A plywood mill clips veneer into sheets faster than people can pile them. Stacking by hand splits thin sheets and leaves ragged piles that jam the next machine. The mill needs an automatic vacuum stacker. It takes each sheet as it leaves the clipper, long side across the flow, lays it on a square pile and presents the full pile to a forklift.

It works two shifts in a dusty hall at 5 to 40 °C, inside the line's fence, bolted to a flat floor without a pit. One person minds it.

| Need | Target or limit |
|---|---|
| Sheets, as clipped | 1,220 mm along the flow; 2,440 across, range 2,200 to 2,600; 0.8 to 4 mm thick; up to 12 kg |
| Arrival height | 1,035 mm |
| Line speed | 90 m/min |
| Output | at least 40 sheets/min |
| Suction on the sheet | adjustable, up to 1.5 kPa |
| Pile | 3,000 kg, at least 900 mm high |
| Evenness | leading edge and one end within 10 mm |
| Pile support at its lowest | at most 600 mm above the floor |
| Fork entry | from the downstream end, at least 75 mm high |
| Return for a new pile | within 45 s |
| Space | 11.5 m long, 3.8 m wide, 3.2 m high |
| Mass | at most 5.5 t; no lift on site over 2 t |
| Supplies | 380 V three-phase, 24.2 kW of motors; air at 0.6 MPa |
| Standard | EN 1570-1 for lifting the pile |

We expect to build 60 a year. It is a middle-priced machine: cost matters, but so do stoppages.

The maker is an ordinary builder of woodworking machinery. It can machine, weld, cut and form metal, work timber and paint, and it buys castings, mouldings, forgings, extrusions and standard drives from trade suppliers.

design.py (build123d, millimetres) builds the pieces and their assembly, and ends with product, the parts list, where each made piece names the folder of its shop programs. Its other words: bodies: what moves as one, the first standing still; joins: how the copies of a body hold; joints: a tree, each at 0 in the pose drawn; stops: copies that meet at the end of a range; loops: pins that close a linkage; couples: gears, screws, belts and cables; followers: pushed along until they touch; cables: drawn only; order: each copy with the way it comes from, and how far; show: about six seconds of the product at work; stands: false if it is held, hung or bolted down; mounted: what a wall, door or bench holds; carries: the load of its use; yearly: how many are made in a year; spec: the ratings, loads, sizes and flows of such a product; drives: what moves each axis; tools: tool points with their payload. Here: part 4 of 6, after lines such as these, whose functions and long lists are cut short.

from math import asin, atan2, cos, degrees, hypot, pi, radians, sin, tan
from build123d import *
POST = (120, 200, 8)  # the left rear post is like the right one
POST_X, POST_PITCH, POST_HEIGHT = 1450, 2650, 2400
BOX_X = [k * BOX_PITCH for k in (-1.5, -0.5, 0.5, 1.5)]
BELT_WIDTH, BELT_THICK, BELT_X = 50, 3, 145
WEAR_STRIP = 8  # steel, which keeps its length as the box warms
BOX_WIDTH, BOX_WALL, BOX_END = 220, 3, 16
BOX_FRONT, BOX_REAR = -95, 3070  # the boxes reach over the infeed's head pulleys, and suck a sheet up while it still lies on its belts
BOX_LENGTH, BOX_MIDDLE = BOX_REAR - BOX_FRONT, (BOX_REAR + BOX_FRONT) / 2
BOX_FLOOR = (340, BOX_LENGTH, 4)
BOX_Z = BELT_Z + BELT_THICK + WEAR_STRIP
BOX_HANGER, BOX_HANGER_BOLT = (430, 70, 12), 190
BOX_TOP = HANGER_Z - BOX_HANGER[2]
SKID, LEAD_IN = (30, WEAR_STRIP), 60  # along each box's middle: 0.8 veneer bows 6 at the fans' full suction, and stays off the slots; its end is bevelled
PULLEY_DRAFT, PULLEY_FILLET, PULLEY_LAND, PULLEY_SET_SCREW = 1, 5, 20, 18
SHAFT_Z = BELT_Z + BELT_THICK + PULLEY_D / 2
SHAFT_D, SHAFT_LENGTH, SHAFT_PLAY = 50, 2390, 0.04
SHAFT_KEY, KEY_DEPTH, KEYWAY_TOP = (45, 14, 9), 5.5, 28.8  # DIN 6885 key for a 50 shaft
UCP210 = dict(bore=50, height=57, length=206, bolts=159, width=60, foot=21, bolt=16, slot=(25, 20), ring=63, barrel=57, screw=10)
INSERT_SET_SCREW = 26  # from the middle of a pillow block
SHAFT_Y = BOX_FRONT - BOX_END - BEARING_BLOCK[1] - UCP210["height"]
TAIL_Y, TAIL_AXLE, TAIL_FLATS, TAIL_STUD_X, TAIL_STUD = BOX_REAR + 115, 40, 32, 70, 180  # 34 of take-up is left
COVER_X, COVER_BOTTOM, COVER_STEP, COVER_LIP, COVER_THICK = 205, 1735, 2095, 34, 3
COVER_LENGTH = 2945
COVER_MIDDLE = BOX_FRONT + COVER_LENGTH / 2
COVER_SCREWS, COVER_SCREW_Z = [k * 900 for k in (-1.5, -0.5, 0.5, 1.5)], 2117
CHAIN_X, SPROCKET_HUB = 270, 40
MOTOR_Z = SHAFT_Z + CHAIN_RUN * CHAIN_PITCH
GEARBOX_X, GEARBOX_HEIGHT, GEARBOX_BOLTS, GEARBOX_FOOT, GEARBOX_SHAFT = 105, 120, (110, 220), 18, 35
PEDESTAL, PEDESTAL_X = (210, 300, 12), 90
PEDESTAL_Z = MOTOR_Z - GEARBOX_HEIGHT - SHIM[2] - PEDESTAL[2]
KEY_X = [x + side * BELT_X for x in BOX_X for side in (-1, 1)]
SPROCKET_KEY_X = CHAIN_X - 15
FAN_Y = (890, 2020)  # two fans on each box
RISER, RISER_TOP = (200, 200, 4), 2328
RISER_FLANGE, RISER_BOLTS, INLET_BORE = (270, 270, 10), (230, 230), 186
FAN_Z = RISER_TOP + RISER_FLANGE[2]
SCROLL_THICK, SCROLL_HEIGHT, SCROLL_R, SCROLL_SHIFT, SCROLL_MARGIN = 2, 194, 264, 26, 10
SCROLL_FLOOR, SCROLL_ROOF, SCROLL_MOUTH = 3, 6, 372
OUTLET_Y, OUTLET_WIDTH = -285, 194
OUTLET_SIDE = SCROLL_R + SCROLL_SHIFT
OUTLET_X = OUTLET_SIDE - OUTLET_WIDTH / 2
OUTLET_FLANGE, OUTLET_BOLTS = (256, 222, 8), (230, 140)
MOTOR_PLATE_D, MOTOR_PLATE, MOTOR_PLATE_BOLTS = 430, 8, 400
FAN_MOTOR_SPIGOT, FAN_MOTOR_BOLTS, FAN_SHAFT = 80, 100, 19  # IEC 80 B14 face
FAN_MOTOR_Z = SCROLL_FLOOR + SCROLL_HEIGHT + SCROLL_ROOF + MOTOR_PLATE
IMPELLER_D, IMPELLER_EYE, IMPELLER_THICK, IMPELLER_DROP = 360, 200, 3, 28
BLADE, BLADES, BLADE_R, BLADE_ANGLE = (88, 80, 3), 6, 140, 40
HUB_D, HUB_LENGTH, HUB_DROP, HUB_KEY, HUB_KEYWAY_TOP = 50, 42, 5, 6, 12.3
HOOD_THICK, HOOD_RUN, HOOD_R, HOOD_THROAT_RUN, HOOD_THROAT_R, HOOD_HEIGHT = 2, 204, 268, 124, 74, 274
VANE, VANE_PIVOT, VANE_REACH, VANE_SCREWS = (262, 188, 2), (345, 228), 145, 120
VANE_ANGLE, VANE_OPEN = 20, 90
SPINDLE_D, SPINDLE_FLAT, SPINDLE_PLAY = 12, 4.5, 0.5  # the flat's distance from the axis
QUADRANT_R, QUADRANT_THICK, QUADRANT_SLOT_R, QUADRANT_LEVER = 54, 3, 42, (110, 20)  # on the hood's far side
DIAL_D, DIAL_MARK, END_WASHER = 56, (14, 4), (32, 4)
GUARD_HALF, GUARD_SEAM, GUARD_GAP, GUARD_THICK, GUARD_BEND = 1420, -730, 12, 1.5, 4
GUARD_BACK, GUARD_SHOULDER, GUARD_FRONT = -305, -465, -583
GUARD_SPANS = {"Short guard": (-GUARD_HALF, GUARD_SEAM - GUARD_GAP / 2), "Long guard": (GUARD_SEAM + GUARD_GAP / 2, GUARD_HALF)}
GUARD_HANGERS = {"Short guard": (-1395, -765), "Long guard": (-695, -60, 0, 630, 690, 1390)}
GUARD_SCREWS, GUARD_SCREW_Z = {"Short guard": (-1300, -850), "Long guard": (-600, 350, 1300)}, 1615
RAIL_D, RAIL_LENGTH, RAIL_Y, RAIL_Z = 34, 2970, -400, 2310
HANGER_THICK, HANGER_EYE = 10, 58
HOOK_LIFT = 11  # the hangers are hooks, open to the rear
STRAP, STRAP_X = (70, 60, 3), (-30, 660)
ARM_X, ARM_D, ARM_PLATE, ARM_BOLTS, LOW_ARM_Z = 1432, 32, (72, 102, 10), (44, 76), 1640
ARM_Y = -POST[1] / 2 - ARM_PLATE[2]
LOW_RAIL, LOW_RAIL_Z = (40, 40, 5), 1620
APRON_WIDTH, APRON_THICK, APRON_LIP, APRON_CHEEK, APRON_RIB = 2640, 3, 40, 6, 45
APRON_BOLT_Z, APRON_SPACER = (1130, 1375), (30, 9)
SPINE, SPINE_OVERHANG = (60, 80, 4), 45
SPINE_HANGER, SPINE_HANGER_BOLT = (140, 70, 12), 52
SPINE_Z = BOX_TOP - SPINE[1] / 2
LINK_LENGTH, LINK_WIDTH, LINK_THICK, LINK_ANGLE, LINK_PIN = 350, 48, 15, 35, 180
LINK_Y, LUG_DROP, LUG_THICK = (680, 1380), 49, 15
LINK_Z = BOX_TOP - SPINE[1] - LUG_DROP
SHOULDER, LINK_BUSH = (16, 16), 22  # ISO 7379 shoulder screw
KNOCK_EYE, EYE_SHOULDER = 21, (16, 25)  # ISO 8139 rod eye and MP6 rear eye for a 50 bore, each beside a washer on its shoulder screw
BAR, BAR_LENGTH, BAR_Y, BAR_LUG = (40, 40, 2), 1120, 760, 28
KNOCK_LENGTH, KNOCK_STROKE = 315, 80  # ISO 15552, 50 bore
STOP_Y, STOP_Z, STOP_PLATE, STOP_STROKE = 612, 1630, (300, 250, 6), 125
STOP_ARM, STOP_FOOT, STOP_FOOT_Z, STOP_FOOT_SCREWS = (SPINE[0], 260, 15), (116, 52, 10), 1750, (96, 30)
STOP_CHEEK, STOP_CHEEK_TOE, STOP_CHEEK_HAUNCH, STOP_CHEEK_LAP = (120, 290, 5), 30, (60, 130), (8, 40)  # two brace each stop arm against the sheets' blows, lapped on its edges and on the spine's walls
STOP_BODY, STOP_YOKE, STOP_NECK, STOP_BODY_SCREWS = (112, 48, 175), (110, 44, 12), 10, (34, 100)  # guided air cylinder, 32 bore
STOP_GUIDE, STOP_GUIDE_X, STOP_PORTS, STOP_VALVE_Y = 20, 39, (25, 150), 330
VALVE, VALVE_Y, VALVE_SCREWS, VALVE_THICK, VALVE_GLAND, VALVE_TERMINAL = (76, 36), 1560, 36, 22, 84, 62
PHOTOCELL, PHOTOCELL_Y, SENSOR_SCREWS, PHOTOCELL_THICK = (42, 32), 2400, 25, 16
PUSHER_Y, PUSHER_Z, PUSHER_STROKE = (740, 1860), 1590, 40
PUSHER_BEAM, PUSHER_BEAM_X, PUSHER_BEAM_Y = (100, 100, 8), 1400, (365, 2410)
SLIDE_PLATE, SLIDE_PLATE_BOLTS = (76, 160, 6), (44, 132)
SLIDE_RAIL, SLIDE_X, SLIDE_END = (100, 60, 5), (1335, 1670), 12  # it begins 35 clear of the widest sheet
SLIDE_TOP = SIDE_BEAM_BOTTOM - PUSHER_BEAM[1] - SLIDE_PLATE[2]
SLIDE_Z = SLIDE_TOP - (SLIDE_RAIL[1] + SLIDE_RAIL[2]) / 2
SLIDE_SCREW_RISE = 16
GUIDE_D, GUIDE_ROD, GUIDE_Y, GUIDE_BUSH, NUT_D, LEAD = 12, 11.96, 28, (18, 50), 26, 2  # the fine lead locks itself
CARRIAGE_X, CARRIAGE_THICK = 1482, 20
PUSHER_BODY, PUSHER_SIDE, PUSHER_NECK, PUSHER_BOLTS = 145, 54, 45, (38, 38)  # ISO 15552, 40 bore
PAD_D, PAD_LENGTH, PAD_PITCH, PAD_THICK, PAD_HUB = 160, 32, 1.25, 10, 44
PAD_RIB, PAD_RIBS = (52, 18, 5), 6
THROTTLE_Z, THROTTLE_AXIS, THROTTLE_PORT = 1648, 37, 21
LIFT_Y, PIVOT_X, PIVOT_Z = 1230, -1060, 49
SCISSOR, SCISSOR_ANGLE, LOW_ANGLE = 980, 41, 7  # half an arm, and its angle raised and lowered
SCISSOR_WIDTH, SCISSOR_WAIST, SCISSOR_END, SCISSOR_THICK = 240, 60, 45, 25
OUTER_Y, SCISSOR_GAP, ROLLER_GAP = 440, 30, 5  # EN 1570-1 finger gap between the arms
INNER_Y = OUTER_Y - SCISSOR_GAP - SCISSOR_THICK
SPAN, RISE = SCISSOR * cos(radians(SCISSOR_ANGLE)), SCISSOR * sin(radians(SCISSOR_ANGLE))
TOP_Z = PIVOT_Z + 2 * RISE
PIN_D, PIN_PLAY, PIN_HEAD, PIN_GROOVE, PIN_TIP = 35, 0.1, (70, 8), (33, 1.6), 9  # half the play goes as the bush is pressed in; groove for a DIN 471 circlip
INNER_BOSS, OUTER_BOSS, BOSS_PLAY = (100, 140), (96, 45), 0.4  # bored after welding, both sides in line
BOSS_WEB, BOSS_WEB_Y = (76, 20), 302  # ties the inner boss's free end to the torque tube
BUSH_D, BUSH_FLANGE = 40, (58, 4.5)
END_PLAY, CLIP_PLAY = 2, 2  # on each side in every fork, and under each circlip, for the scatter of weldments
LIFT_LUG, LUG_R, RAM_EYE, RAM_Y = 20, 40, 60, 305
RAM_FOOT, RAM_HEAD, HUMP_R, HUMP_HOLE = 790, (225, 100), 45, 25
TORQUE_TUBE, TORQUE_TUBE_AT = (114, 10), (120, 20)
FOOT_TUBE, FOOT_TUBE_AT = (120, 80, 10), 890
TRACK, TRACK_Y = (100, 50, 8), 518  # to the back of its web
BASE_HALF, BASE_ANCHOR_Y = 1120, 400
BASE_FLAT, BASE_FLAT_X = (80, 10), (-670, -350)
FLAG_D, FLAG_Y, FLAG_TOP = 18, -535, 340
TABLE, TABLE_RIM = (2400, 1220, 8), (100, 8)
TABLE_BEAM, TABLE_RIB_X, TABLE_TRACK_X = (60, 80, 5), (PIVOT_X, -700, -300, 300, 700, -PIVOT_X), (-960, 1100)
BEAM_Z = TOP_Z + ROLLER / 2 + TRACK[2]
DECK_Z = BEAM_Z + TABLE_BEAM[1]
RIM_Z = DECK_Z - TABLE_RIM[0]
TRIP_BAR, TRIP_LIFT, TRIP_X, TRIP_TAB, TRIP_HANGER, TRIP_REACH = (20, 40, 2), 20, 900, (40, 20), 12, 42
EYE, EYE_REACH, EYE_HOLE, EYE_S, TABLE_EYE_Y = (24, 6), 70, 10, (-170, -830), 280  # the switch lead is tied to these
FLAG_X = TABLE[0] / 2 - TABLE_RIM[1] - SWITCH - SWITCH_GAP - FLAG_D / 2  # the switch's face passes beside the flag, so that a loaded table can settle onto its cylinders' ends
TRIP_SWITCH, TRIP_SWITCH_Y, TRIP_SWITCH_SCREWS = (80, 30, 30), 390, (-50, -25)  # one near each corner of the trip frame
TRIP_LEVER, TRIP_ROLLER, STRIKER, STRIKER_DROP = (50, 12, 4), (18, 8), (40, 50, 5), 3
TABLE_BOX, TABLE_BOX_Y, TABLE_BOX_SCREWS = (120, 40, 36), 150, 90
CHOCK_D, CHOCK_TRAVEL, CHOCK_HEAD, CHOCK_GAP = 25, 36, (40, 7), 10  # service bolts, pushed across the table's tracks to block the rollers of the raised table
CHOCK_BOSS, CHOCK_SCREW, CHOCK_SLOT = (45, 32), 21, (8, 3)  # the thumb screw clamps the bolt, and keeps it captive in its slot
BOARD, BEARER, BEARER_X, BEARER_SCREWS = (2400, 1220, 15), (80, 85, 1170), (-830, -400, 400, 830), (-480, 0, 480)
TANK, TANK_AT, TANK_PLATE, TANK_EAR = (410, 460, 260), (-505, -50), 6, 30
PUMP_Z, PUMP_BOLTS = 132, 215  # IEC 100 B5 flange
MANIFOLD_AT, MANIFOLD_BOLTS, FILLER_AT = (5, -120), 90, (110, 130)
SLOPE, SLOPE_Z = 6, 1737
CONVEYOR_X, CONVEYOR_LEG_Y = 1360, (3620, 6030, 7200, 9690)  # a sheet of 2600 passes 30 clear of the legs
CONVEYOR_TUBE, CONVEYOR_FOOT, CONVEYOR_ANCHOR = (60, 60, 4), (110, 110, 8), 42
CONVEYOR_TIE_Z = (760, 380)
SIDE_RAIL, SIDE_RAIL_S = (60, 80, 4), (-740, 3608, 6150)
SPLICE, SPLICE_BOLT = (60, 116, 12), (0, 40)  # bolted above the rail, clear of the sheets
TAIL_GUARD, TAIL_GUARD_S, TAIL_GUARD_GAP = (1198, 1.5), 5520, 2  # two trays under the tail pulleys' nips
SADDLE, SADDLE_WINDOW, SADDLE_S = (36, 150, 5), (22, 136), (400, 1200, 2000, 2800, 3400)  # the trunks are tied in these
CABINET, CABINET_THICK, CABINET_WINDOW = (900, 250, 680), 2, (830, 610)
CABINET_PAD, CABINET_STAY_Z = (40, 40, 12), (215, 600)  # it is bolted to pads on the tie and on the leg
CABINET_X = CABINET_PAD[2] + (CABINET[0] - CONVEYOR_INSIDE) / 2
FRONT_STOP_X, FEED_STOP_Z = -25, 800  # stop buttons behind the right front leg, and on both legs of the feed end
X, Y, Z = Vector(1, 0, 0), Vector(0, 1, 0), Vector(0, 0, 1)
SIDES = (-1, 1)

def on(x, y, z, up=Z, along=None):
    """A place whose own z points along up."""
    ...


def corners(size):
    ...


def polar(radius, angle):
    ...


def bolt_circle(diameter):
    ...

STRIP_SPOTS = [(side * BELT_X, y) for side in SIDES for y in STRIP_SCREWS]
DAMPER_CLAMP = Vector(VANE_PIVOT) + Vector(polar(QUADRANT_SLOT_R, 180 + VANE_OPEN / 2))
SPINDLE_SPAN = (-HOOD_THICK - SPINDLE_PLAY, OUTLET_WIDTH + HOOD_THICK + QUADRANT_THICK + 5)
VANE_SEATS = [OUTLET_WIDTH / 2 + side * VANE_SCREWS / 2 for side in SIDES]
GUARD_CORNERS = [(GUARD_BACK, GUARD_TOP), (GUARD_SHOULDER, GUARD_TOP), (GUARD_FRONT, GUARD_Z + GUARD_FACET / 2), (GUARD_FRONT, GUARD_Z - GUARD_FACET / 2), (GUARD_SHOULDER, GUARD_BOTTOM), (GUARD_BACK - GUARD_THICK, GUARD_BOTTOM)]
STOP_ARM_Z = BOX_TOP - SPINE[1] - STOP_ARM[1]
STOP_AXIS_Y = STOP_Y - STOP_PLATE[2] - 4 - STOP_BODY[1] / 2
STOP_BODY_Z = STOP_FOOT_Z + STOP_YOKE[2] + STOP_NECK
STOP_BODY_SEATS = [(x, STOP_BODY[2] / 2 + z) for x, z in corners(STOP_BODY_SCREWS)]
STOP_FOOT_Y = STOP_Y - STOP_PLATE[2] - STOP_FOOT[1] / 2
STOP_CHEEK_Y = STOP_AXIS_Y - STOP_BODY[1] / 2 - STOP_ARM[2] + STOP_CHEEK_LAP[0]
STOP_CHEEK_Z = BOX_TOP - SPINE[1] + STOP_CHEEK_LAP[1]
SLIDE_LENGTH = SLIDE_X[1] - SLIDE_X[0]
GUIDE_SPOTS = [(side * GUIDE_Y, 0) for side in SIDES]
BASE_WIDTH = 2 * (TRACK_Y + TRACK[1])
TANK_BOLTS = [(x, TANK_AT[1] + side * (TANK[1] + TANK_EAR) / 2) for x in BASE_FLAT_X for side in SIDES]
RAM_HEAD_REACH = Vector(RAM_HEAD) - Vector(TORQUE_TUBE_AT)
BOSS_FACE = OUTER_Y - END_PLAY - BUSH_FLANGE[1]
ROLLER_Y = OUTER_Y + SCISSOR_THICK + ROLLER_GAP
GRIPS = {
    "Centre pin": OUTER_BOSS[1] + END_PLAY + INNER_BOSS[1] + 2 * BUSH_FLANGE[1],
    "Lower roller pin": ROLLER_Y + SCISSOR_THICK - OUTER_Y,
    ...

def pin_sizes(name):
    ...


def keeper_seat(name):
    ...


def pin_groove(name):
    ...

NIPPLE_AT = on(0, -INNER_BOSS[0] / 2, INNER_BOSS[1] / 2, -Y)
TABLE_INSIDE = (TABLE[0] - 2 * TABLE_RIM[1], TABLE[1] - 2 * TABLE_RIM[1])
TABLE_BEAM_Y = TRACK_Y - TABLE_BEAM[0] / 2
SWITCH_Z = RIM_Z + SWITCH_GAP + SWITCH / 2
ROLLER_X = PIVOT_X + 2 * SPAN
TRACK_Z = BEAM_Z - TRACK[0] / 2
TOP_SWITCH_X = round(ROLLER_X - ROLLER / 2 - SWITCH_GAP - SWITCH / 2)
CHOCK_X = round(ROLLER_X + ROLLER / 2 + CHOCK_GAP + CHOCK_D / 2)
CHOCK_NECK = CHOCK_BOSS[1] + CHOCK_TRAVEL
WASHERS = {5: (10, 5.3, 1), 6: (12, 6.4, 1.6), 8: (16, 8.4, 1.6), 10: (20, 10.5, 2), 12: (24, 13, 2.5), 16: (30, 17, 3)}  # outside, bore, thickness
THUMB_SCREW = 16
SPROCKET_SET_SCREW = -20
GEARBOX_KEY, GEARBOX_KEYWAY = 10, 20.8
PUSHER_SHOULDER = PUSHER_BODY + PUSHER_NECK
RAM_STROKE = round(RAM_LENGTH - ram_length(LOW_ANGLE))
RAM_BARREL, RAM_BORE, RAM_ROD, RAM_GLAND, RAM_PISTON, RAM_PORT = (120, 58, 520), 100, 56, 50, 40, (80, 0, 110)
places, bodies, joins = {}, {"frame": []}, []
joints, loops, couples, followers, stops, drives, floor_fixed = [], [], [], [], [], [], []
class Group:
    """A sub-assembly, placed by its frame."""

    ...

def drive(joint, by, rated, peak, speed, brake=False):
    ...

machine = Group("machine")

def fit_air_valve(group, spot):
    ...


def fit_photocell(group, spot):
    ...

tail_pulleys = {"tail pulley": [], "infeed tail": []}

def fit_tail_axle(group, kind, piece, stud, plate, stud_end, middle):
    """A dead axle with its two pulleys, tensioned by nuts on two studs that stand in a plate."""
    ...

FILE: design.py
def hang_box(x):
    box = Group(f"box {x:.0f}", Pos(x, 0))
    turned_over = on(0, 0, BOX_FLOOR[2], -Z, -X) if x == BOX_X[0] else Pos()
    floor = box.put("Outer box floor" if abs(x) == BOX_X[-1] else "Box floor", Pos(0, BOX_MIDDLE, BOX_Z) * turned_over, way=Z)
    box.put("Skid", on(0, BOX_REAR, BOX_Z - SKID[1], -Y), way=-Z, weld=floor)
    walls = []
    for side in SIDES:
        spot = on(side * (BOX_WIDTH - BOX_WALL) / 2 - BOX_WALL / 2, BOX_MIDDLE, BOX_Z + BOX_FLOOR[2], X)
        if side * x == BOX_X[-1]:
            outer = Group(f"outer wall {side}", box.frame)
            walls += outer.put("Outer box wall", spot, weld=floor)
            outer.put("Clinch nut", *[on(side * (BOX_WIDTH / 2 - BOX_WALL), COVER_MIDDLE + y, COVER_SCREW_Z, -side * X) for y in COVER_SCREWS], press=walls[-1:])
            box.take(outer)
        else:
            walls += box.put("Box wall", spot, way=Z, weld=floor)
    top = box.put("Box top", Pos(0, BOX_MIDDLE, BOX_TOP - BOX_WALL), weld=walls)
    front = box.put("Box front", on(0, BOX_FRONT, BOX_Z, -Y), weld=floor + walls + top)
    box.put("Box rear", on(0, BOX_REAR + BOX_END, BOX_Z, -Y), way=Y, weld=floor + walls + top)
    box.put("Bearing block", on(0, BOX_FRONT - BOX_END, SHAFT_Z, Z, -X), way=-Y, weld=front)
    box.put("Box hanger", Pos(0, 0, BOX_TOP), Pos(0, POST_PITCH, BOX_TOP), weld=top)
    for y in FAN_Y:
        riser = box.put("Riser", Pos(0, y, BOX_TOP), weld=top)
        box.put("Riser flange", Pos(0, y, RISER_TOP), weld=riser)
    box.put("Wear strip", *[on(side * BELT_X, BOX_MIDDLE, BOX_Z - WEAR_STRIP, -Y) for side in SIDES], way=-Z)
    box.fasten("Screw M5x10", *[Pos(a, BOX_MIDDLE + b, BOX_Z + BOX_FLOOR[2]) for a, b in STRIP_SPOTS])
    fit_tail_axle(box, "tail pulley", "Tail pulley", "Tail stud", BOX_REAR + BOX_END, BOX_REAR + TAIL_STUD, (0, TAIL_Y, SHAFT_Z))
    machine.take(box, -Z, 700)
    machine.put("Bolt M12x25", *[on(x + side * BOX_HANGER_BOLT, y, BOX_TOP, -Z) for side in SIDES for y in (0, POST_PITCH)])


LINK_DOWN = Vector(0, *polar(1, -LINK_ANGLE))
LINK_FACE = LUG_THICK / 2
EYE_SEAT = LINK_FACE + 0.5 + LINK_THICK
KNOCK_X = EYE_SEAT + (WASHERS[16][2] + EYE_SHOULDER[1]) / 2
KNOCK_TIP = Vector(KNOCK_X, LINK_Y[0], LINK_Z) + LINK_DOWN * LINK_PIN
KNOCK_BASE = Vector(KNOCK_X, KNOCK_TIP.Y + (KNOCK_LENGTH**2 - (LINK_Z - KNOCK_TIP.Z) ** 2) ** 0.5, LINK_Z)
KNOCK_WAY = (KNOCK_TIP - KNOCK_BASE).normalized()


def fit_front_stop(gear, name):
    cylinder = gear.unit(Pos(0, STOP_AXIS_Y, STOP_BODY_Z), ("Stop cylinder", "frame"), ("Stop rods", name), way=Y)
    gear.put("Screw M6x25", *[on(x, STOP_AXIS_Y - STOP_BODY[1] / 2 - STOP_ARM[2], STOP_BODY_Z + z, -Y) for x, z in STOP_BODY_SEATS])
    fence = Group(name, gear.frame, name)
    plate = fence.put("Stop plate", on(0, STOP_Y, STOP_Z + STOP_PLATE[1] / 2, -Y))
    fence.put("Stop foot", Pos(0, STOP_FOOT_Y, STOP_FOOT_Z - STOP_FOOT[2]), way=-Y, weld=plate)
    gear.take(fence, Y)
    gear.put("Screw M6x20", *[on(x, STOP_AXIS_Y + y, STOP_FOOT_Z - STOP_FOOT[2], -Z) for x, y in corners(STOP_FOOT_SCREWS)], body=name)
    gear.slide(name, "frame", name, (0, STOP_AXIS_Y, STOP_BODY_Z), -Z, [0, STOP_STROKE])
    drive(name, cylinder, 360, 480, 200)  # 32 bore at 0.6 MPa, lifting and lowering


def hang_knock_down(k, x):
    gear = Group(f"knock-down {k}", Pos(x, 0))
    spine = gear.put("Spine" if x else "Middle spine", on(0, -SPINE_OVERHANG, SPINE_Z, Y, -X))
    gear.put("Spine hanger", Pos(0, 0, BOX_TOP), Pos(0, POST_PITCH, BOX_TOP), weld=spine)
    lugs = [*[(-LINK_FACE, y) for y in LINK_Y], (EYE_SEAT - LUG_THICK, KNOCK_BASE.Y)]
    gear.put("Spine lug", *[on(a, y, LINK_Z + LUG_DROP, X, -Y) for a, y in lugs], way=-Z, weld=spine)
    arm = gear.put("Stop arm", on(0, STOP_AXIS_Y - STOP_BODY[1] / 2, STOP_ARM_Z, -Y), way=-Z, weld=spine)
    for side in SIDES:
        gear.put("Stop cheek", on(side * (SPINE[0] + STOP_CHEEK[2]) / 2 - STOP_CHEEK[2] / 2, STOP_CHEEK_Y, STOP_CHEEK_Z, X), way=side * X, weld=spine + arm)
    fit_front_stop(gear, f"stop {k}")
    ends = [Vector(LINK_FACE + SHOULDER[1], y, LINK_Z) + LINK_DOWN * LINK_LENGTH for y in LINK_Y]
    for name, y in zip((f"front link {k}", f"rear link {k}"), LINK_Y):
        link = Group(name, gear.frame * on(LINK_FACE + 0.5, y, LINK_Z, X, LINK_DOWN), name)
        plate = link.put("Swing link", Pos())
        link.put("Link bush", Pos(0, 0, -0.4), Pos(LINK_LENGTH, 0, -0.4), press=plate)
        gear.take(link, X)
        gear.put("Link pin", on(LINK_FACE + SHOULDER[1], y, LINK_Z, X))
        gear.hinge(name, "frame", name, (LINK_FACE + SHOULDER[1] / 2, y, LINK_Z), -X)
    bar = Group(f"bar {k}", gear.frame, f"bar {k}")
    tube = bar.put("Knock bar", on(0, BAR_Y, ends[0].Z - BAR_LUG - BAR[1] / 2, Y))
    bar.put("Bar lug", *[on(-LINK_FACE, end.Y, end.Z - BAR_LUG, X) for end in ends], way=Z, weld=tube)
    gear.take(bar, -Z)
    gear.put("Link pin", *[on(*end, X) for end in ends], body=bar.body)
    eyes = [(on(EYE_SEAT, point.Y, point.Z, X), body) for point, body in ((KNOCK_BASE, "frame"), (KNOCK_TIP, f"front link {k}"))]
    for seat, body in eyes:
        gear.put("Washer M16", seat, body=body)
    cylinder = gear.unit(on(*KNOCK_BASE, KNOCK_WAY, X), ("Knock cylinder", f"knock cylinder {k}"), ("Knock rod", f"knock rod {k}"), way=-Z + X, travel=120)
    for seat, body in eyes:
        gear.put("Eye pin", seat * Pos(0, 0, EYE_SHOULDER[1]), body=body)
    fit_air_valve(gear, on(SPINE[0] / 2, VALVE_Y, SPINE_Z, X))
    if not x:
        fit_photocell(gear, on(SPINE[0] / 2, PHOTOCELL_Y, SPINE_Z, X))
        fit_air_valve(gear, on(SPINE[0] / 2, STOP_VALVE_Y, SPINE_Z, X))
    gear.hinge(f"bar {k}", f"front link {k}", bar.body, ends[0] - X * SHOULDER[1] / 2, X)
    gear.hinge(f"knock cylinder {k}", "frame", f"knock cylinder {k}", KNOCK_BASE, X)
    gear.slide(f"knock {k}", f"knock cylinder {k}", f"knock rod {k}", KNOCK_BASE + KNOCK_WAY * KNOCK_LENGTH / 2, KNOCK_WAY, [0, KNOCK_STROKE])
    loops.append({"between": [bar.body, f"rear link {k}"], "at": gear.point(*ends[1] - X * SHOULDER[1] / 2), "axis": [1, 0, 0]})
    loops.append({"between": [f"knock rod {k}", f"front link {k}"], "at": gear.point(*KNOCK_TIP), "axis": [1, 0, 0]})
    drive(f"knock {k}", cylinder, 990, 1180, 400)  # 50 bore at 0.6 MPa, drawing in and pushing out
    machine.take(gear, -Z, 550)
    machine.put("Bolt M12x25", *[on(x + side * SPINE_HANGER_BOLT, y, BOX_TOP, -Z) for side in SIDES for y in (0, POST_PITCH)])


def fit_pillow_block(group, unit, spot, shaft, travel):
    """A pillow block slid along its shaft, and locked to it by its set screw."""
    size, screw = unit["bore"], unit["screw"]
    group.unit(spot, (f"Pillow block {size}", "frame"), (f"Bearing insert {size}", shaft), way=Plane(spot).z_dir, travel=travel)
    group.put(f"Set screw M{screw}x{screw}", spot * on(0, (size - SHAFT_PLAY) / 2 + screw, INSERT_SET_SCREW, Y), travel=30, body=shaft)


GEARMOTOR_AT = on(GEARBOX_X, SHAFT_Y, MOTOR_Z, X)


def fit_head_drive():
    shaft = Group("head shaft", Pos(0, SHAFT_Y, SHAFT_Z), "head shaft")
    shaft.put("Head shaft", Pos())
    key_top, pulleys = SHAFT_D / 2 - KEY_DEPTH + SHAFT_KEY[2], {}
    for x in sorted((*KEY_X, *BOX_X, CHAIN_X), key=abs):
        out, travel = X if x > 0 else -X, SHAFT_LENGTH / 2 - abs(x) + 60
        if x in BOX_X:
            fit_pillow_block(shaft, UCP210, on(x, 0, 0, out, Z if x > 0 else -Z), shaft.body, travel)
            continue
        shaft.put("Shaft key", Pos(SPROCKET_KEY_X if x == CHAIN_X else x, 0, SHAFT_D / 2 - KEY_DEPTH))
        pulleys[x] = shaft.put("Shaft sprocket" if x == CHAIN_X else "Head pulley", on(x, 0, 0, X, Z), way=out, travel=travel)[0]
        shaft.put("Set screw M8x12", Pos(x + (SPROCKET_SET_SCREW if x == CHAIN_X else PULLEY_SET_SCREW), 0, key_top + 12), travel=100)
    machine.take(shaft, -Y, 250)
    machine.fasten("Bolt M16x50", *[on(x, SHAFT_Y + UCP210["height"] - UCP210["foot"], SHAFT_Z + side * UCP210["bolts"] / 2, -Y) for x in BOX_X for side in SIDES])
    machine.put("Shim", *[Pos(GEARBOX_X + x, SHAFT_Y + y, PEDESTAL_Z + PEDESTAL[2]) * Rot(0, 0, 180 * (y > 0)) for x, y in corners(GEARBOX_BOLTS)])
    motor = machine.unit(GEARMOTOR_AT, ("Head gearmotor", "frame"), ("Gear output", "head motor"))
    machine.fasten("Bolt M12x35", *[Pos(GEARBOX_X + x, SHAFT_Y + y, MOTOR_Z - GEARBOX_HEIGHT + GEARBOX_FOOT) for x, y in corners(GEARBOX_BOLTS)])
    sprocket = machine.put("Motor sprocket", on(CHAIN_X, SHAFT_Y, MOTOR_Z, X, Z), body="head motor")
    machine.put("Set screw M8x12", Pos(CHAIN_X + SPROCKET_SET_SCREW, SHAFT_Y, MOTOR_Z + GEARBOX_KEYWAY - 0.3 + 12), body="head motor")
    chain = machine.put("Chain", on(CHAIN_X, SHAFT_Y, SHAFT_Z, X, Z), in_place="wound")  # closed by its connecting link
    belts = machine.put("Head belt", *[on(x, SHAFT_Y, SHAFT_Z, X) for x in KEY_X], in_place="wound")  # threaded in and spliced on the machine
    machine.hinge("head motor", "frame", "head motor", (GEARBOX_X + 60, SHAFT_Y, MOTOR_Z), -X)
    machine.hinge("head shaft", "frame", "head shaft", (0, SHAFT_Y, SHAFT_Z), -X)
    couples.append({"follows": "head shaft", "drive": "head motor", "between": [pulleys[CHAIN_X], sprocket[0]], "belt": chain[0]})
    for k, x in enumerate(KEY_X):
        couples.append({"follows": f"tail pulley {k + 1}", "drive": "head shaft", "between": [tail_pulleys["tail pulley"][k], pulleys[x]], "belt": belts[k]})
    drive("head motor", motor, 140, 280, 858)  # 2.2 kW at 143 rpm: 90 m/min


def mount_fan(k, x, y):
    frame = Pos(x, y, FAN_Z)
    casing = Group(f"fan casing {k}", frame)
    floor = casing.put("Scroll floor", Pos())
    casing.put("Inlet collar", Pos(0, 0, SCROLL_FLOOR), weld=floor)
    scroll = casing.put("Scroll", Pos(0, 0, SCROLL_FLOOR), weld=floor)
    tongue = casing.put("Tongue", on(OUTLET_SIDE - OUTLET_WIDTH - SCROLL_THICK, OUTLET_Y, SCROLL_FLOOR, X), way=Z, travel=220, weld=floor + scroll)
    roof = casing.put("Scroll roof", Pos(0, 0, SCROLL_FLOOR + SCROLL_HEIGHT), weld=scroll + tongue)
    outlet = on(OUTLET_X, OUTLET_Y, SCROLL_FLOOR + SCROLL_HEIGHT / 2, -Y)
    casing.put("Outlet flange", outlet, weld=floor + scroll + roof)
    machine.take(casing)
    machine.put("Bolt M8x16", *[frame * Pos(a, b, SCROLL_FLOOR) for a, b in corners(RISER_BOLTS)], travel=220)

    name = f"fan {k}"
    runner = Group(f"fan runner {k}", frame * Pos(0, 0, FAN_MOTOR_Z))
    motor = runner.unit(Pos(), ("Fan motor", "frame"), ("Fan rotor", name))
    runner.put("Motor plate", Pos(0, 0, -MOTOR_PLATE), way=-Z)
    runner.put("Screw M6x16", *[on(a, b, -MOTOR_PLATE, -Z) for a, b in bolt_circle(FAN_MOTOR_BOLTS)])
    impeller = Group(f"impeller {k}", runner.frame, name)  # balanced after welding by grinding its discs
    hub = impeller.put("Impeller hub", Pos(0, 0, -HUB_DROP - HUB_LENGTH))
    disc = impeller.put("Impeller disc", Pos(0, 0, -IMPELLER_DROP - IMPELLER_THICK), weld=hub)
    blade_z = -IMPELLER_DROP - IMPELLER_THICK - BLADE[1]
    blades = impeller.put("Blade", *[Rot(0, 0, 360 / BLADES * b) * Pos(BLADE_R, 0, blade_z) * Rot(0, 0, 90 - BLADE_ANGLE) * Rot(90, 0, 0) for b in range(BLADES)], way=-Z, weld=disc)
    impeller.put("Impeller shroud", Pos(0, 0, blade_z - IMPELLER_THICK), way=-Z, weld=blades)
    runner.take(impeller, -Z)
    runner.put("End washer", on(0, 0, -HUB_DROP - HUB_LENGTH, -Z), travel=140, body=name)
    runner.put("Screw M6x20", on(0, 0, -HUB_DROP - HUB_LENGTH - END_WASHER[1], -Z), travel=160, body=name)
    machine.take(runner, travel=200)
    machine.put("Screw M6x16", *[runner.frame * Pos(a, b) for a, b in bolt_circle(MOTOR_PLATE_BOLTS)])
    runner.hinge(name, "frame", name, (0, 0, 20), -Z)
    drive(name, motor, 7.4, 16, 17100)  # 2.2 kW at 2850 rpm

    hood = Group(f"hood {k}", frame * on(OUTLET_SIDE, OUTLET_Y - 2 * OUTLET_FLANGE[2], SCROLL_FLOOR, -X, -Y))
    sides = hood.put("Hood side", Pos(0, 0, -HOOD_THICK))
    walls = hood.put("Hood back", Pos(), weld=sides) + hood.put("Hood throat", Pos(), weld=sides)
    sides += hood.put("Lever side", Pos(0, 0, OUTLET_WIDTH), weld=walls)
    hood.put("Hood flange", on(0, SCROLL_HEIGHT / 2, OUTLET_WIDTH / 2, -X, Z), weld=sides + walls)
    hood.put("Clinch nut", on(*DAMPER_CLAMP + Z * OUTLET_WIDTH, -Z), press=sides[1:])
    name, turn, outside = f"damper {k}", Pos(*VANE_PIVOT) * Rot(0, 0, VANE_ANGLE), OUTLET_WIDTH + HOOD_THICK
    damper = Group(name, hood.frame * turn, name)
    lever = damper.put("Damper lever", Pos(0, 0, outside), weld=damper.put("Damper spindle", Pos()))
    hood.take(damper, Z, outside + 20)
    hood.put("Damper vane", turn * on(VANE[0] / 2 - VANE_REACH, SPINDLE_FLAT, OUTLET_WIDTH / 2, Y), path=[Y * 120], body=name)
    hood.put("Screw M5x12", *[turn * on(0, SPINDLE_FLAT + VANE[2], z, Y) for z in VANE_SEATS], body=name)
    clamp = Pos(DAMPER_CLAMP + Z * (outside + QUADRANT_THICK))
    hood.put("Washer M5", clamp)
    screw = hood.put("Screw M5x8", clamp * Pos(0, 0, WASHERS[5][2]))
    if (x, y) == (BOX_X[-1], FAN_Y[0]):
        hood.put("Damper dial", turn * on(0, 0, SPINDLE_SPAN[0], -Z), body=name)
        hood.put("Screw M5x12", turn * on(0, 0, SPINDLE_SPAN[0] - HOOD_THICK, -Z), body=name)
    travel = [-VANE_ANGLE, VANE_OPEN - VANE_ANGLE]
    damper.hinge(name, "frame", name, (0, 0, OUTLET_WIDTH / 2), Z, range=travel, holds_by=lever + sides[1:])
    stops.extend({"joint": name, "at": end, "between": lever + screw} for end in travel)
    machine.take(hood, travel=480)
    machine.put("Bolt M8x16", *[frame * outlet * Pos(a, b, 2 * OUTLET_FLANGE[2]) for a, b in corners(OUTLET_BOLTS)])


def hang_pusher(k, y):
    slide = Group(f"pusher {k}", on(SLIDE_X[0], y, SLIDE_Z, X))
    name, face = f"carriage {k}", CARRIAGE_X - SLIDE_X[0]
    carriage = Group(name, slide.frame * Pos(0, 0, face), name)
    plate = carriage.put("Carriage", Pos())
    overhang = (GUIDE_BUSH[1] - CARRIAGE_THICK) / 2
    bushes = carriage.put("Guide bush", *[Pos(a, b, -overhang) for a, b in GUIDE_SPOTS], press=plate)
    nut, screw = carriage.copy("Lead nut", Pos()), carriage.copy("Lead screw", Pos(0, 0, -face), f"handwheel {k}")
    carriage.step([nut, screw], Z, 240)
    joins.append([nut, plate[0], "press"])
    cylinder = carriage.unit(on(0, PUSHER_Z - SLIDE_Z, 0, -Z, -X), ("Pusher cylinder", name), ("Pusher rod", f"pad {k}"), way=-Y)
    carriage.put("Screw M6x30", *[Pos(a, PUSHER_Z - SLIDE_Z + b, CARRIAGE_THICK) for a, b in corners(PUSHER_BOLTS)])
    pad = Group(f"pad {k}", carriage.frame * Pos(0, PUSHER_Z - SLIDE_Z, -PUSHER_SHOULDER - PAD_LENGTH), f"pad {k}")
    disc = pad.put("Pusher pad", Pos())
    pad.put("Pad rib", *[Rot(0, 0, 360 / PAD_RIBS * rib) * on(PAD_HUB / 2, PAD_RIB[2] / 2, PAD_THICK, -Y) for rib in range(PAD_RIBS)], way=Z, weld=disc)
    carriage.take(pad, -Z)
    carriage.put("Throttle", Pos(0, THROTTLE_Z - SLIDE_Z, CARRIAGE_THICK))
    slide.take(carriage)
    slide.put("Guide rod", *[Pos(a, b) for a, b in GUIDE_SPOTS], travel=240)
    ends = []
    for z, way in ((0, -Z), (SLIDE_LENGTH - SLIDE_END, Z)):
        end = Group(f"slide end {k} {z}", slide.frame * Pos(0, 0, z))
        ends += end.put("Slide end", Pos())
        end.put("Screw bush", Pos(), press=ends[-1:])
        slide.take(end, way)
        slide.put("Set screw M6x6", *[on(a, -GUIDE_ROD / 2 - 6, z + SLIDE_END / 2, -Y) for a, b in GUIDE_SPOTS], travel=30)
    rail = Group(f"slide rail {k}", slide.frame)
    channel = rail.put("Slide rail", on(0, SLIDE_TOP - SLIDE_Z, 0, Z, -X))
    mount = on(0, SLIDE_TOP - SLIDE_Z, PUSHER_BEAM_X - SLIDE_X[0], Y, Z)
    rail.put("Slide plate", mount, weld=channel)
    slide.take(rail, Y, 80)
    for side in SIDES:
        slide.put("Screw M5x12", *[on(side * SLIDE_RAIL[0] / 2, SLIDE_SCREW_RISE, z, side * X) for z in (SLIDE_END / 2, SLIDE_LENGTH - SLIDE_END / 2)])
    wheel = on(0, 0, SLIDE_LENGTH + 1, Z, Y)
    slide.put("Handwheel", wheel, body=f"handwheel {k}")
    slide.put("Set screw M6x6", wheel * on(GUIDE_D / 2 - 0.02 + 6, 0, 6, X), body=f"handwheel {k}")
    machine.take(slide, -Z, 120)
    machine.put("Bolt M8x16", *[slide.frame * mount * on(a, b, 0, -Z) for a, b in corners(SLIDE_PLATE_BOLTS)])
    travel = [SLIDE_END - face + overhang, SLIDE_LENGTH - SLIDE_END - face - CARRIAGE_THICK - overhang]
    slide.hinge(f"width {k}", "frame", f"handwheel {k}", (0, 0, SLIDE_LENGTH - SLIDE_END / 2), Z, range=[-360 * t / LEAD for t in reversed(travel)], holds_by=[nut, screw])
    slide.slide(name, "frame", name, (0, 0, face), Z, travel)
    carriage.slide(f"push {k}", name, f"pad {k}", (0, PUSHER_Z - SLIDE_Z, -PUSHER_BODY), -Z, [0, PUSHER_STROKE])
    couples.append({"follows": name, "drive": f"width {k}", "ratio": -LEAD / 360, "between": [nut, screw], "unit": True})
    stops.extend({"joint": name, "at": t, "between": [bushes[0], end]} for t, end in zip(travel, ends))
    drive(f"push {k}", cylinder, 630, 750, 200)  # 40 bore at 0.6 MPa, drawing in and pushing out


def fit_covers():
    for side in SIDES:
        spot = on(side * BOX_X[-1], COVER_MIDDLE + side * COVER_LENGTH / 2, 0, -side * Y, side * X)
        machine.put("Belt cover", spot, path=[side * X * 6, Y * 3400])
        machine.fasten("Screw M5x10", *[spot * on(BOX_WIDTH / 2 + COVER_THICK, COVER_SCREW_Z, COVER_LENGTH / 2 + s, X) for s in COVER_SCREWS])
    apron = Group("apron")
    sheet = apron.put("Apron", on(-APRON_WIDTH / 2, 0, 0, X))
    for side in SIDES:
        cheek = apron.put("Apron cheek", on(side * (APRON_WIDTH + APRON_CHEEK) / 2 - APRON_CHEEK / 2, 0, 0, X), way=side * X, weld=sheet)
        apron.put("Apron spacer", *[on(side * (APRON_WIDTH / 2 + APRON_CHEEK), POST_PITCH, z, side * X) for z in APRON_BOLT_Z], weld=cheek)
    machine.take(apron, Y, 800)
    for side in SIDES:
        machine.fasten("Bolt M8x80", *[on(side * APRON_WIDTH / 2, POST_PITCH, z, -side * X) for z in APRON_BOLT_Z], travel=100)


def hang_guard():
    rest = Group("guard rest")
    rail = rest.put("Low rail", on(-ARM_X - LOW_RAIL[0] / 2, GUARD_BACK + LOW_RAIL[0] / 2, LOW_RAIL_Z, X))
    for side in SIDES:
        arm = rest.put("Low arm", on(side * ARM_X, ARM_Y, LOW_ARM_Z, -Y), way=Y, weld=rail)
        rest.put("Arm plate", on(side * ARM_X, -POST[1] / 2, LOW_ARM_Z, -Y), way=Y, weld=arm)
    machine.take(rest, -Y, 300)
    for side in SIDES:
        bracket = Group(f"rail bracket {side}", on(side * ARM_X, -POST[1] / 2, RAIL_Z, -Y))
        bracket.put("Rail arm", Pos(0, 0, ARM_PLATE[2]), weld=bracket.put("Arm plate", Pos()))
        machine.take(bracket, -Y)
        for level in (LOW_ARM_Z, RAIL_Z):
            machine.put("Screw M8x20", *[on(side * ARM_X + x, ARM_Y, level + z, -Y) for x, z in corners(ARM_BOLTS)])
    machine.put("Guard rail", on(-RAIL_LENGTH / 2, RAIL_Y, RAIL_Z, X), way=-Y)
    machine.put("Bolt M10x50", *[on(side * ARM_X, RAIL_Y - RAIL_D / 2, RAIL_Z, -Y) for side in SIDES])
    shoulder, facet = Vector(0, *GUARD_CORNERS[1]), (Vector(0, *GUARD_CORNERS[2]) - Vector(0, *GUARD_CORNERS[1])).normalized()
    for piece, (start, end) in GUARD_SPANS.items():  # fixed guards: with their lower screws out, two people lift the long one (29 kg) off the rail
        section = Group(piece.lower())
        shell = section.put(piece, on(start + GUARD_THICK, 0, 0, X))
        section.put("Guard end", on(start, 0, 0, X), way=-X, weld=shell)
        section.put("Guard end", on(end - GUARD_THICK, 0, 0, X), weld=shell)
        section.put("Guard hanger", *[on(x - HANGER_THICK / 2, RAIL_Y, RAIL_Z, X) for x in GUARD_HANGERS[piece]], way=Z, weld=shell)
        if start < STRAP_X[0] < end:
            section.put("Hanger strap", *[on(*shoulder + X * x + facet * (STRAP[1] / 2 + 4), facet.cross(X)) for x in STRAP_X], weld=shell)
        machine.take(section, path=[Z * (HOOK_LIFT + 0.4), -Y * 400])
    machine.fasten("Screw M5x10", *[on(x, GUARD_BACK - GUARD_THICK, GUARD_SCREW_Z, -Y) for row in GUARD_SCREWS.values() for x in row])


LIFT = Pos(0, LIFT_Y)
INNER_PAIR = on(PIVOT_X + SPAN, 0, PIVOT_Z + RISE, -Y) * Rot(0, 0, SCISSOR_ANGLE)
OUTER_PAIR = on(PIVOT_X + SPAN, 0, PIVOT_Z + RISE, -Y) * Rot(0, 0, -SCISSOR_ANGLE)
RAM_FOOT_AT, RAM_HEAD_AT = (OUTER_PAIR * Pos(RAM_FOOT, 0)).position, (INNER_PAIR * Pos(*RAM_HEAD)).position
RAM_WAY = (RAM_HEAD_AT - RAM_FOOT_AT).normalized()
TANK_Z = BASE_FLAT[1] + TANK_PLATE
LID_Z = TANK_Z + TANK[2] + TANK_PLATE


def layer(side, start, thick):
    """The lower z of a plate that lies from start to start + thick off a middle plane, on that side."""
    return side * (start + thick / 2) - thick / 2


def fork(start):
    """Where the two lugs begin that hold an arm with its bush, which begin at start."""
    return start - END_PLAY - LIFT_LUG, start + SCISSOR_THICK + BUSH_FLANGE[1] + END_PLAY


def weld_lift_base():
    base = Group("lift base", LIFT)
    left = base.put("Base end", on(-BASE_HALF, -BASE_WIDTH / 2, TRACK[0] / 2, Y, -Z))
    inner = []
    for side in SIDES:
        inner += base.put("Base rail", on(-BASE_HALF, side * TRACK_Y, TRACK[0] / 2, X, side * Z), way=Z, travel=120, weld=left)
        outer = base.put("Base rail", on(-BASE_HALF, side * TRACK_Y, TRACK[0] / 2, X, -side * Z), way=side * Y, weld=left + inner[-1:])
        for start in fork(INNER_Y):
            base.put("Base lug", on(-BASE_HALF, layer(side, start, LIFT_LUG), PIVOT_Z, Y, Z), way=Z, travel=120, weld=left)
    right = base.put("Base end", on(BASE_HALF, BASE_WIDTH / 2, TRACK[0] / 2, -Y, -Z), way=X, weld=inner)
    base.put("Base flat", *[Pos(x, 0) for x in BASE_FLAT_X], travel=120, weld=inner)
    for side, end in zip(SIDES, (left, right)):
        base.put("Limit flag", Pos(side * FLAG_X, FLAG_Y, TRACK[0]), weld=end)
    floor_fixed.extend(left + right)
    return base


def fit_cable_eye(group, spot, holder):
    eye = group.put("Cable eye", spot, way=Plane(spot).y_dir, weld=holder)
    group.put("Grommet", spot * Pos(0, EYE_REACH), travel=20, snap=eye)  # after painting

def weld_arm_pairs():
    lug_starts = (RAM_Y - RAM_EYE / 2 - END_PLAY - LIFT_LUG, RAM_Y + RAM_EYE / 2 + END_PLAY)
    inner, outer = Group("inner arms", LIFT * INNER_PAIR, "inner arms"), Group("outer arms", LIFT * OUTER_PAIR, "outer arms")
    tube = inner.put("Torque tube", Pos(*TORQUE_TUBE_AT, -INNER_Y))
    foot = outer.put("Foot tube", Pos(FOOT_TUBE_AT, 0, -OUTER_Y))
    reach = RAM_HEAD_REACH.normalized()
    for side in SIDES:
        for start in lug_starts:
            z = layer(side, start, LIFT_LUG)
            inner.put("Ram head lug", on(*TORQUE_TUBE_AT, z, Z, reach.cross(Z)), way=reach, weld=tube)
            outer.put("Ram foot lug", on(FOOT_TUBE_AT - FOOT_TUBE[0] / 2, 0, z, Z, Y), way=-X, weld=foot)
    inner_arms, outer_arms, bosses = {}, {}, {}
    for side in SIDES:
        inner_arms[side] = inner.put("Inner arm", Pos(0, 0, layer(side, INNER_Y, SCISSOR_THICK)), way=side * Z, weld=tube)
        inner.put("Roller boss", on(SCISSOR, 0, side * (INNER_Y + SCISSOR_THICK), side * Z), weld=inner_arms[side])
        outer_arms[side] = outer.put("Outer arm", Pos(0, 0, layer(side, OUTER_Y, SCISSOR_THICK)), way=side * Z, weld=foot)
        outer.put("Outer boss", on(0, 0, side * OUTER_Y, side * Z), weld=outer_arms[side])
        bosses[side] = inner.put("Inner boss", Pos(0, 0, layer(side, BOSS_FACE - INNER_BOSS[1], INNER_BOSS[1])), way=side * Z, travel=INNER_BOSS[1], weld=inner_arms[side])
        inner.put("Boss web", on(0, 0, layer(side, BOSS_WEB_Y, BOSS_WEB[1]), Z, Vector(TORQUE_TUBE_AT)), way=-side * Z, weld=bosses[side] + tube)
    for s in EYE_S:
        fit_cable_eye(inner, on(s, 0, -INNER_Y, X), inner_arms[-1])
    for side in SIDES:
        for z, way in ((BOSS_FACE, side * Z), (BOSS_FACE - INNER_BOSS[1], -side * Z)):
            inner.put("Centre bush", on(0, 0, side * z, way), press=bosses[side])
        inner.put("Grease nipple", Pos(0, 0, layer(side, BOSS_FACE - INNER_BOSS[1], INNER_BOSS[1])) * NIPPLE_AT)
        inner.put("Scissor bush", on(-SCISSOR, 0, side * (INNER_Y + SCISSOR_THICK), side * Z), press=inner_arms[side])
        outer.put("Scissor bush", on(-SCISSOR, 0, side * OUTER_Y, -side * Z), press=outer_arms[side])
    return inner, outer


def fit_service_bolt(table, k, seat, boss):
    name = f"service bolt {k}"
    bolt = table.put("Service bolt", seat, travel=CHOCK_NECK + 10, body=name)
    screw = table.put("Thumb screw", seat * on(CHOCK_D / 2 - CHOCK_SLOT[1] + THUMB_SCREW, 0, CHOCK_SCREW, X), travel=30)
    table.slide(name, "table", name, (seat * Pos(0, 0, CHOCK_BOSS[1] / 2)).position, -Plane(seat).z_dir, [0, CHOCK_TRAVEL], holds_by=screw + bolt)
    stops.extend([{"joint": name, "at": 0, "between": bolt + screw}, {"joint": name, "at": CHOCK_TRAVEL, "between": bolt + boss}])


TRIP_CORNERS = [(side, end) for side in SIDES for end in SIDES]


def lever_angle(lift):
    """Of a trip switch's lever, below the horizontal, with the trip frame lifted so far."""
    return degrees(asin((SWITCH_Z - RIM_Z + TRIP_LIFT + STRIKER_DROP - lift - TRIP_ROLLER[0] / 2) / TRIP_LEVER[0]))


def trip_switch_at(side, end):
    return on(side * TABLE_INSIDE[0] / 2, end * TRIP_SWITCH_Y, SWITCH_Z, -side * X, end * Y)


def fit_trip_switch(table, k, side, end, striker):
    """Its contacts are forced open in the trip frame's first 4 of travel."""
    name, spot = f"trip switch {k}", trip_switch_at(side, end)
    pivot, (run, drop) = (spot * Pos(0, 0, TRIP_SWITCH[2])).position, polar(1, lever_angle(0))
    lever = table.copy("Switch lever", on(*pivot, -side * X, Vector(0, end * run, -drop)), name)
    table.step([table.copy("Trip switch", spot), lever], path=[Z * 5, -side * X * 40, -end * Y * 120, -Z * 150])
    table.put("Screw M4x16", *[spot * on(s, 0, -TABLE_RIM[1], -Z) for s in TRIP_SWITCH_SCREWS])
    table.hinge(name, "table", name, pivot, end * X, range=[0, round(lever_angle(0) - lever_angle(TRIP_LIFT) + 5)])
    followers.append({"joint": name, "between": [lever, striker], "toward": -1})


BOTTOM_SWITCH_AT = on(-TABLE_INSIDE[0] / 2, FLAG_Y, SWITCH_Z, X)
TOP_SWITCH_AT = on(TOP_SWITCH_X, TRACK_Y - TRACK[2], TRACK_Z, -Y, Z)
TABLE_BOX_AT = on(-TABLE_INSIDE[0] / 2, TABLE_BOX_Y, SWITCH_Z, X)


def weld_table():
    table = Group("table", LIFT, "table")
    deck = table.put("Deck", Pos(0, 0, DECK_Z))
    level, rib_half = BEAM_Z + TABLE_BEAM[1] / 2, TRACK_Y - TABLE_BEAM[0]
    ribs = table.put("Table rib", *[on(x, rib_half, level, -Y) for x in TABLE_RIB_X], way=-Z, weld=deck)
    fit_cable_eye(table, on(PIVOT_X, TABLE_EYE_Y, BEAM_Z, X, -Y), ribs[:1])
    rims, chocks = {}, []
    for side in SIDES:
        beam = table.put("Table beam", on(PIVOT_X - TABLE_BEAM[0], side * TABLE_BEAM_Y, level, X), way=-Z, travel=100, weld=deck + ribs)
        track = table.put("Table track", on(TABLE_TRACK_X[0], side * TRACK_Y, TRACK_Z, X, side * Z), way=-Z, weld=beam)
        seat = on(CHOCK_X, side * (TRACK_Y - TRACK[2]), TRACK_Z, side * Y, -Z)
        chocks.append((seat, table.put("Chock boss", seat, weld=track)))
        for start, holder in zip(fork(OUTER_Y - BUSH_FLANGE[1]), (ribs[:1], beam)):
            table.put("Table lug", on(PIVOT_X, layer(side, start, LIFT_LUG), BEAM_Z, Y), way=-Z, weld=holder)
        rims[side] = table.put("Long rim", on(-TABLE[0] / 2, side * (TABLE[1] - TABLE_RIM[1]) / 2, RIM_Z + TABLE_RIM[0] / 2, X), way=side * Y, weld=deck)
        table.put("Trip hanger", *[on(x * TRIP_X, side * TABLE_INSIDE[1] / 2, RIM_Z, Z, -side * X) for x in SIDES], way=-Z, weld=rims[side])
    for side, piece in zip(SIDES, ("Left end rim", "End rim")):
        table.put(piece, on(side * (TABLE[0] - TABLE_RIM[1]) / 2, -TABLE_INSIDE[1] / 2, RIM_Z + TABLE_RIM[0] / 2, Y, -X), way=side * X, weld=deck + rims[-1] + rims[1])
    for k, (seat, boss) in enumerate(chocks, 1):
        fit_service_bolt(table, k, seat, boss)
    for piece, spot, screws, way in (("Proximity switch", BOTTOM_SWITCH_AT, SENSOR_SCREWS, -Z), ("Proximity switch", TOP_SWITCH_AT, SENSOR_SCREWS, -Y), ("Table box", TABLE_BOX_AT, TABLE_BOX_SCREWS, -Z)):
        table.put(piece, spot, way=way)
        table.put("Screw M5x16", *[spot * on(side * screws / 2, 0, -TABLE_RIM[1], -Z) for side in SIDES])
    trip = Group("trip frame", LIFT * Pos(0, 0, RIM_Z - TRIP_LIFT), "trip frame")
    bars, tabs = [], []
    for side in SIDES:
        ends = trip.put("End trip bar", *[on(x * (TABLE[0] - TRIP_BAR[0]) / 2, TABLE[1] / 2 - TRIP_BAR[0], -TRIP_BAR[1] / 2, -Y) for x in SIDES], way=Y, weld=bars) if bars else []
        bars += trip.put("Long trip bar", on(-TABLE[0] / 2, side * (TABLE[1] - TRIP_BAR[0]) / 2, -TRIP_BAR[1] / 2, X), way=side * Y, weld=ends)
        tabs += trip.put("Trip tab", *[on(x * TRIP_X, side * (TABLE[1] / 2 - TRIP_BAR[0]), -TRIP_TAB[1], Z, -side * X) for x in SIDES], weld=bars[-1:])
    strikers = []
    for side, end in TRIP_CORNERS:
        spot = Pos(side * (TABLE[0] / 2 - TRIP_BAR[0] - STRIKER[0] / 2), end * (TRIP_SWITCH_Y + round(0.8 * TRIP_LEVER[0])), -STRIKER_DROP - STRIKER[2])
        strikers += trip.put("Striker", spot, weld=[ends[side > 0]])
    table.take(trip, -Z, 120)
    for k, ((side, end), striker) in enumerate(zip(TRIP_CORNERS, strikers), 1):
        fit_trip_switch(table, k, side, end, striker)
    screws = table.put("Trip screw", *[on(x * TRIP_X, side * (TABLE[1] / 2 - TRIP_REACH), RIM_Z - TRIP_LIFT - TRIP_TAB[1], -Z) for side in SIDES for x in SIDES])
    table.slide("trip", "table", "trip frame", (0, 0, RIM_Z - TRIP_LIFT), Z, [0, TRIP_LIFT], holds_by="load")  # whatever the table comes down on lifts it, and it falls back onto its screws' heads
    stops.extend([{"joint": "trip", "at": 0, "between": [tabs[0], screws[0]]}, {"joint": "trip", "at": TRIP_LIFT, "between": [bars[0], rims[-1][0]]}])
    return table, deck


def install_lift():
    lift = Group("lift", LIFT)

    def pin(piece, point, head, way, keeper, body, clip_way, group=lift):
        """A pin whose head bears at y = head, pushed in against way; its keeper screw, which lies toward keeper, and its circlip."""
        spot = on(point[0], head, point[2], way, keeper)
        below = [-Z * 200] if point[2] == TOP_Z else []
        shank = group.put(piece, spot, path=[way * (GRIPS[piece] + 20), *below], body=body)
        group.put("Screw M8x20", spot * keeper_seat(piece), path=[way * 30, *below], body=body)
        group.put(f"Circlip {pin_sizes(piece)[0]}", spot * Pos(0, 0, pin_groove(piece)[2]), path=[-way * PIN_TIP, *clip_way], body=body, snap=shank)

    def roller(k, point, side, piece, arms, keeper, track, away):
        name = f"roller {k}"
        wheel = Group(name, LIFT * on(point[0], side * ROLLER_Y, point[2], side * Y), name)
        wheel.put("Scissor bush", on(0, 0, 0, -Z), press=wheel.put("Roller", Pos()))
        lift.take(wheel, path=[X * 200, -side * Y * 100, away * 150])
        pin(piece, point, side * (ROLLER_Y + SCISSOR_THICK - GRIPS[piece]), -side * Y, keeper, arms, [X * 200, -side * Y * 150])
        wheel.hinge(name, arms, name, (0, 0, SCISSOR_THICK / 2), side * Z)
        loops.append({"between": [track, name], "type": "slot", "at": wheel.point(0, 0, SCISSOR_THICK / 2), "axis": [0, 1, 0], "along": [1, 0, 0]})

    lift.take(weld_lift_base())
    pack = Pos(*TANK_AT, TANK_Z)
    parts = (("Tank", Pos()), ("Pump motor", on(-TANK[0] / 2, 0, PUMP_Z, -X, -Y)), ("Manifold", Pos(*MANIFOLD_AT, LID_Z - TANK_Z)))
    lift.step([lift.copy(piece, pack * spot) for piece, spot in parts], travel=120)
    for x, y in TANK_BOLTS:
        lift.put("Bolt M8x16", Pos(x, y, TANK_Z), path=[Z * 25, Y * (y - TANK_AT[1]) * 0.35])
    inner, outer = weld_arm_pairs()
    foot, middle, top = (PIVOT_X, 0, PIVOT_Z), (PIVOT_X + SPAN, 0, PIVOT_Z + RISE), (PIVOT_X, 0, TOP_Z)
    scissor = Group("scissor", LIFT)
    scissor.take(inner)
    scissor.take(outer, path=[-Z * 200, X * 2000])
    for side in SIDES:
        pin("Centre pin", middle, side * (OUTER_Y + OUTER_BOSS[1]), side * Y, Plane(OUTER_PAIR).x_dir, "outer arms", [-X * 150], scissor)
    lift.take(scissor, travel=400)
    lift.hinge("scissor", "frame", "inner arms", foot, -Y)
    lift.hinge("scissor middle", "inner arms", "outer arms", middle, -Y)
    lift.hinge("table pivot", "outer arms", "table", top, -Y)
    for side in SIDES:
        pin("Pivot pin", foot, side * fork(INNER_Y)[0], -side * Y, -X, "frame", [X * 200, -side * Y * 150])
    for k, side in enumerate(SIDES, 1):
        roller(k, (ROLLER_X, 0, PIVOT_Z), side, "Lower roller pin", "outer arms", Plane(OUTER_PAIR).x_dir, "frame", Z)
    for k, (side, name) in enumerate(zip(SIDES, ("lift", "second ram")), 1):
        offset = Y * side * RAM_Y
        ram = lift.unit(on(*RAM_FOOT_AT + offset, RAM_WAY, -side * Y), ("Ram barrel", f"ram barrel {k}"), ("Ram rod", f"ram rod {k}"), way=Plane(OUTER_PAIR).y_dir, travel=200)
        for point, root, body in ((RAM_FOOT_AT, OUTER_PAIR * Pos(FOOT_TUBE_AT, 0), "outer arms"), (RAM_HEAD_AT, INNER_PAIR * Pos(*TORQUE_TUBE_AT), "inner arms")):
            pin("Ram pin", list(point), side * (RAM_Y - GRIPS["Ram pin"] / 2), -side * Y, root.position - point, body, [Z * 100])
        lift.hinge(f"ram foot {k}", "outer arms", f"ram barrel {k}", RAM_FOOT_AT + offset, -Y)
        lift.slide(name, f"ram barrel {k}", f"ram rod {k}", RAM_FOOT_AT + offset + RAM_WAY * RAM_BARREL[2], RAM_WAY, [-RAM_STROKE, 0])
        loops.append({"between": [f"ram rod {k}", "inner arms"], "at": lift.point(*RAM_HEAD_AT + offset), "axis": [0, 1, 0]})
        drive(name, ram, 102000, 110000, 8, brake=True)  # 100 bore at 13 MPa, relief at 14; the brake is the check valve, and one pump feeds both cylinders
    table, deck = weld_table()
    lift.take(table, travel=160)
    for k, side in enumerate(SIDES, 3):
        pin("Pivot pin", top, side * fork(OUTER_Y - BUSH_FLANGE[1])[0], -side * Y, Z, "table", [-Z * 200])
        roller(k, (ROLLER_X, 0, TOP_Z), side, "Upper roller pin", "inner arms", -Plane(INNER_PAIR).x_dir, "table", -Z)
    pile = Group("pile board", LIFT * Pos(0, 0, DECK_Z + TABLE[2] + BEARER[1]), "table")
    pile.put("Pile board", Pos())
    pile.put("Bearer", *[on(x, 0, -BEARER[1] / 2, -Y) for x in BEARER_X], way=-Z, rests=deck)
    pile.put("Wood screw", *[Pos(x, y, BOARD[2]) for x in BEARER_X for y in BEARER_SCREWS])
    lift.take(pile)
    machine.take(lift, -Y, 2600)


INCLINE = Pos(0, CONVEYOR_LEG_Y[0], SLOPE_Z) * Rot(-SLOPE, 0, 0)
LEVEL = INCLINE.inverse()
LEGS = ("First leg", "Second leg", "Third leg", "Fourth leg")
TRAY_X = (TAIL_GUARD[0] + TAIL_GUARD_GAP) / 2
TRUNK_X, TRUNK_H, TRUNK_LANE = -CONVEYOR_X - (SIDE_RAIL[0] + SADDLE[0]) / 2, -100, 19  # seven cables, one above another
CABINET_AT = Pos(CABINET_X, CONVEYOR_LEG_Y[2], CONVEYOR_TIE_Z[1] + CONVEYOR_TUBE[1] / 2 + CABINET_PAD[2] + CABINET_THICK)


def feed_stop_at(side):
    return on(side * CONVEYOR_X, CONVEYOR_LEG_Y[-1] + CONVEYOR_TUBE[1] / 2, FEED_STOP_Z, Y, -side * Z)


def splice_at(side):
    return on(side * CONVEYOR_X, SIDE_RAIL_S[1], SPLICE[1] / 2 - SIDE_RAIL[1], Y, -X)
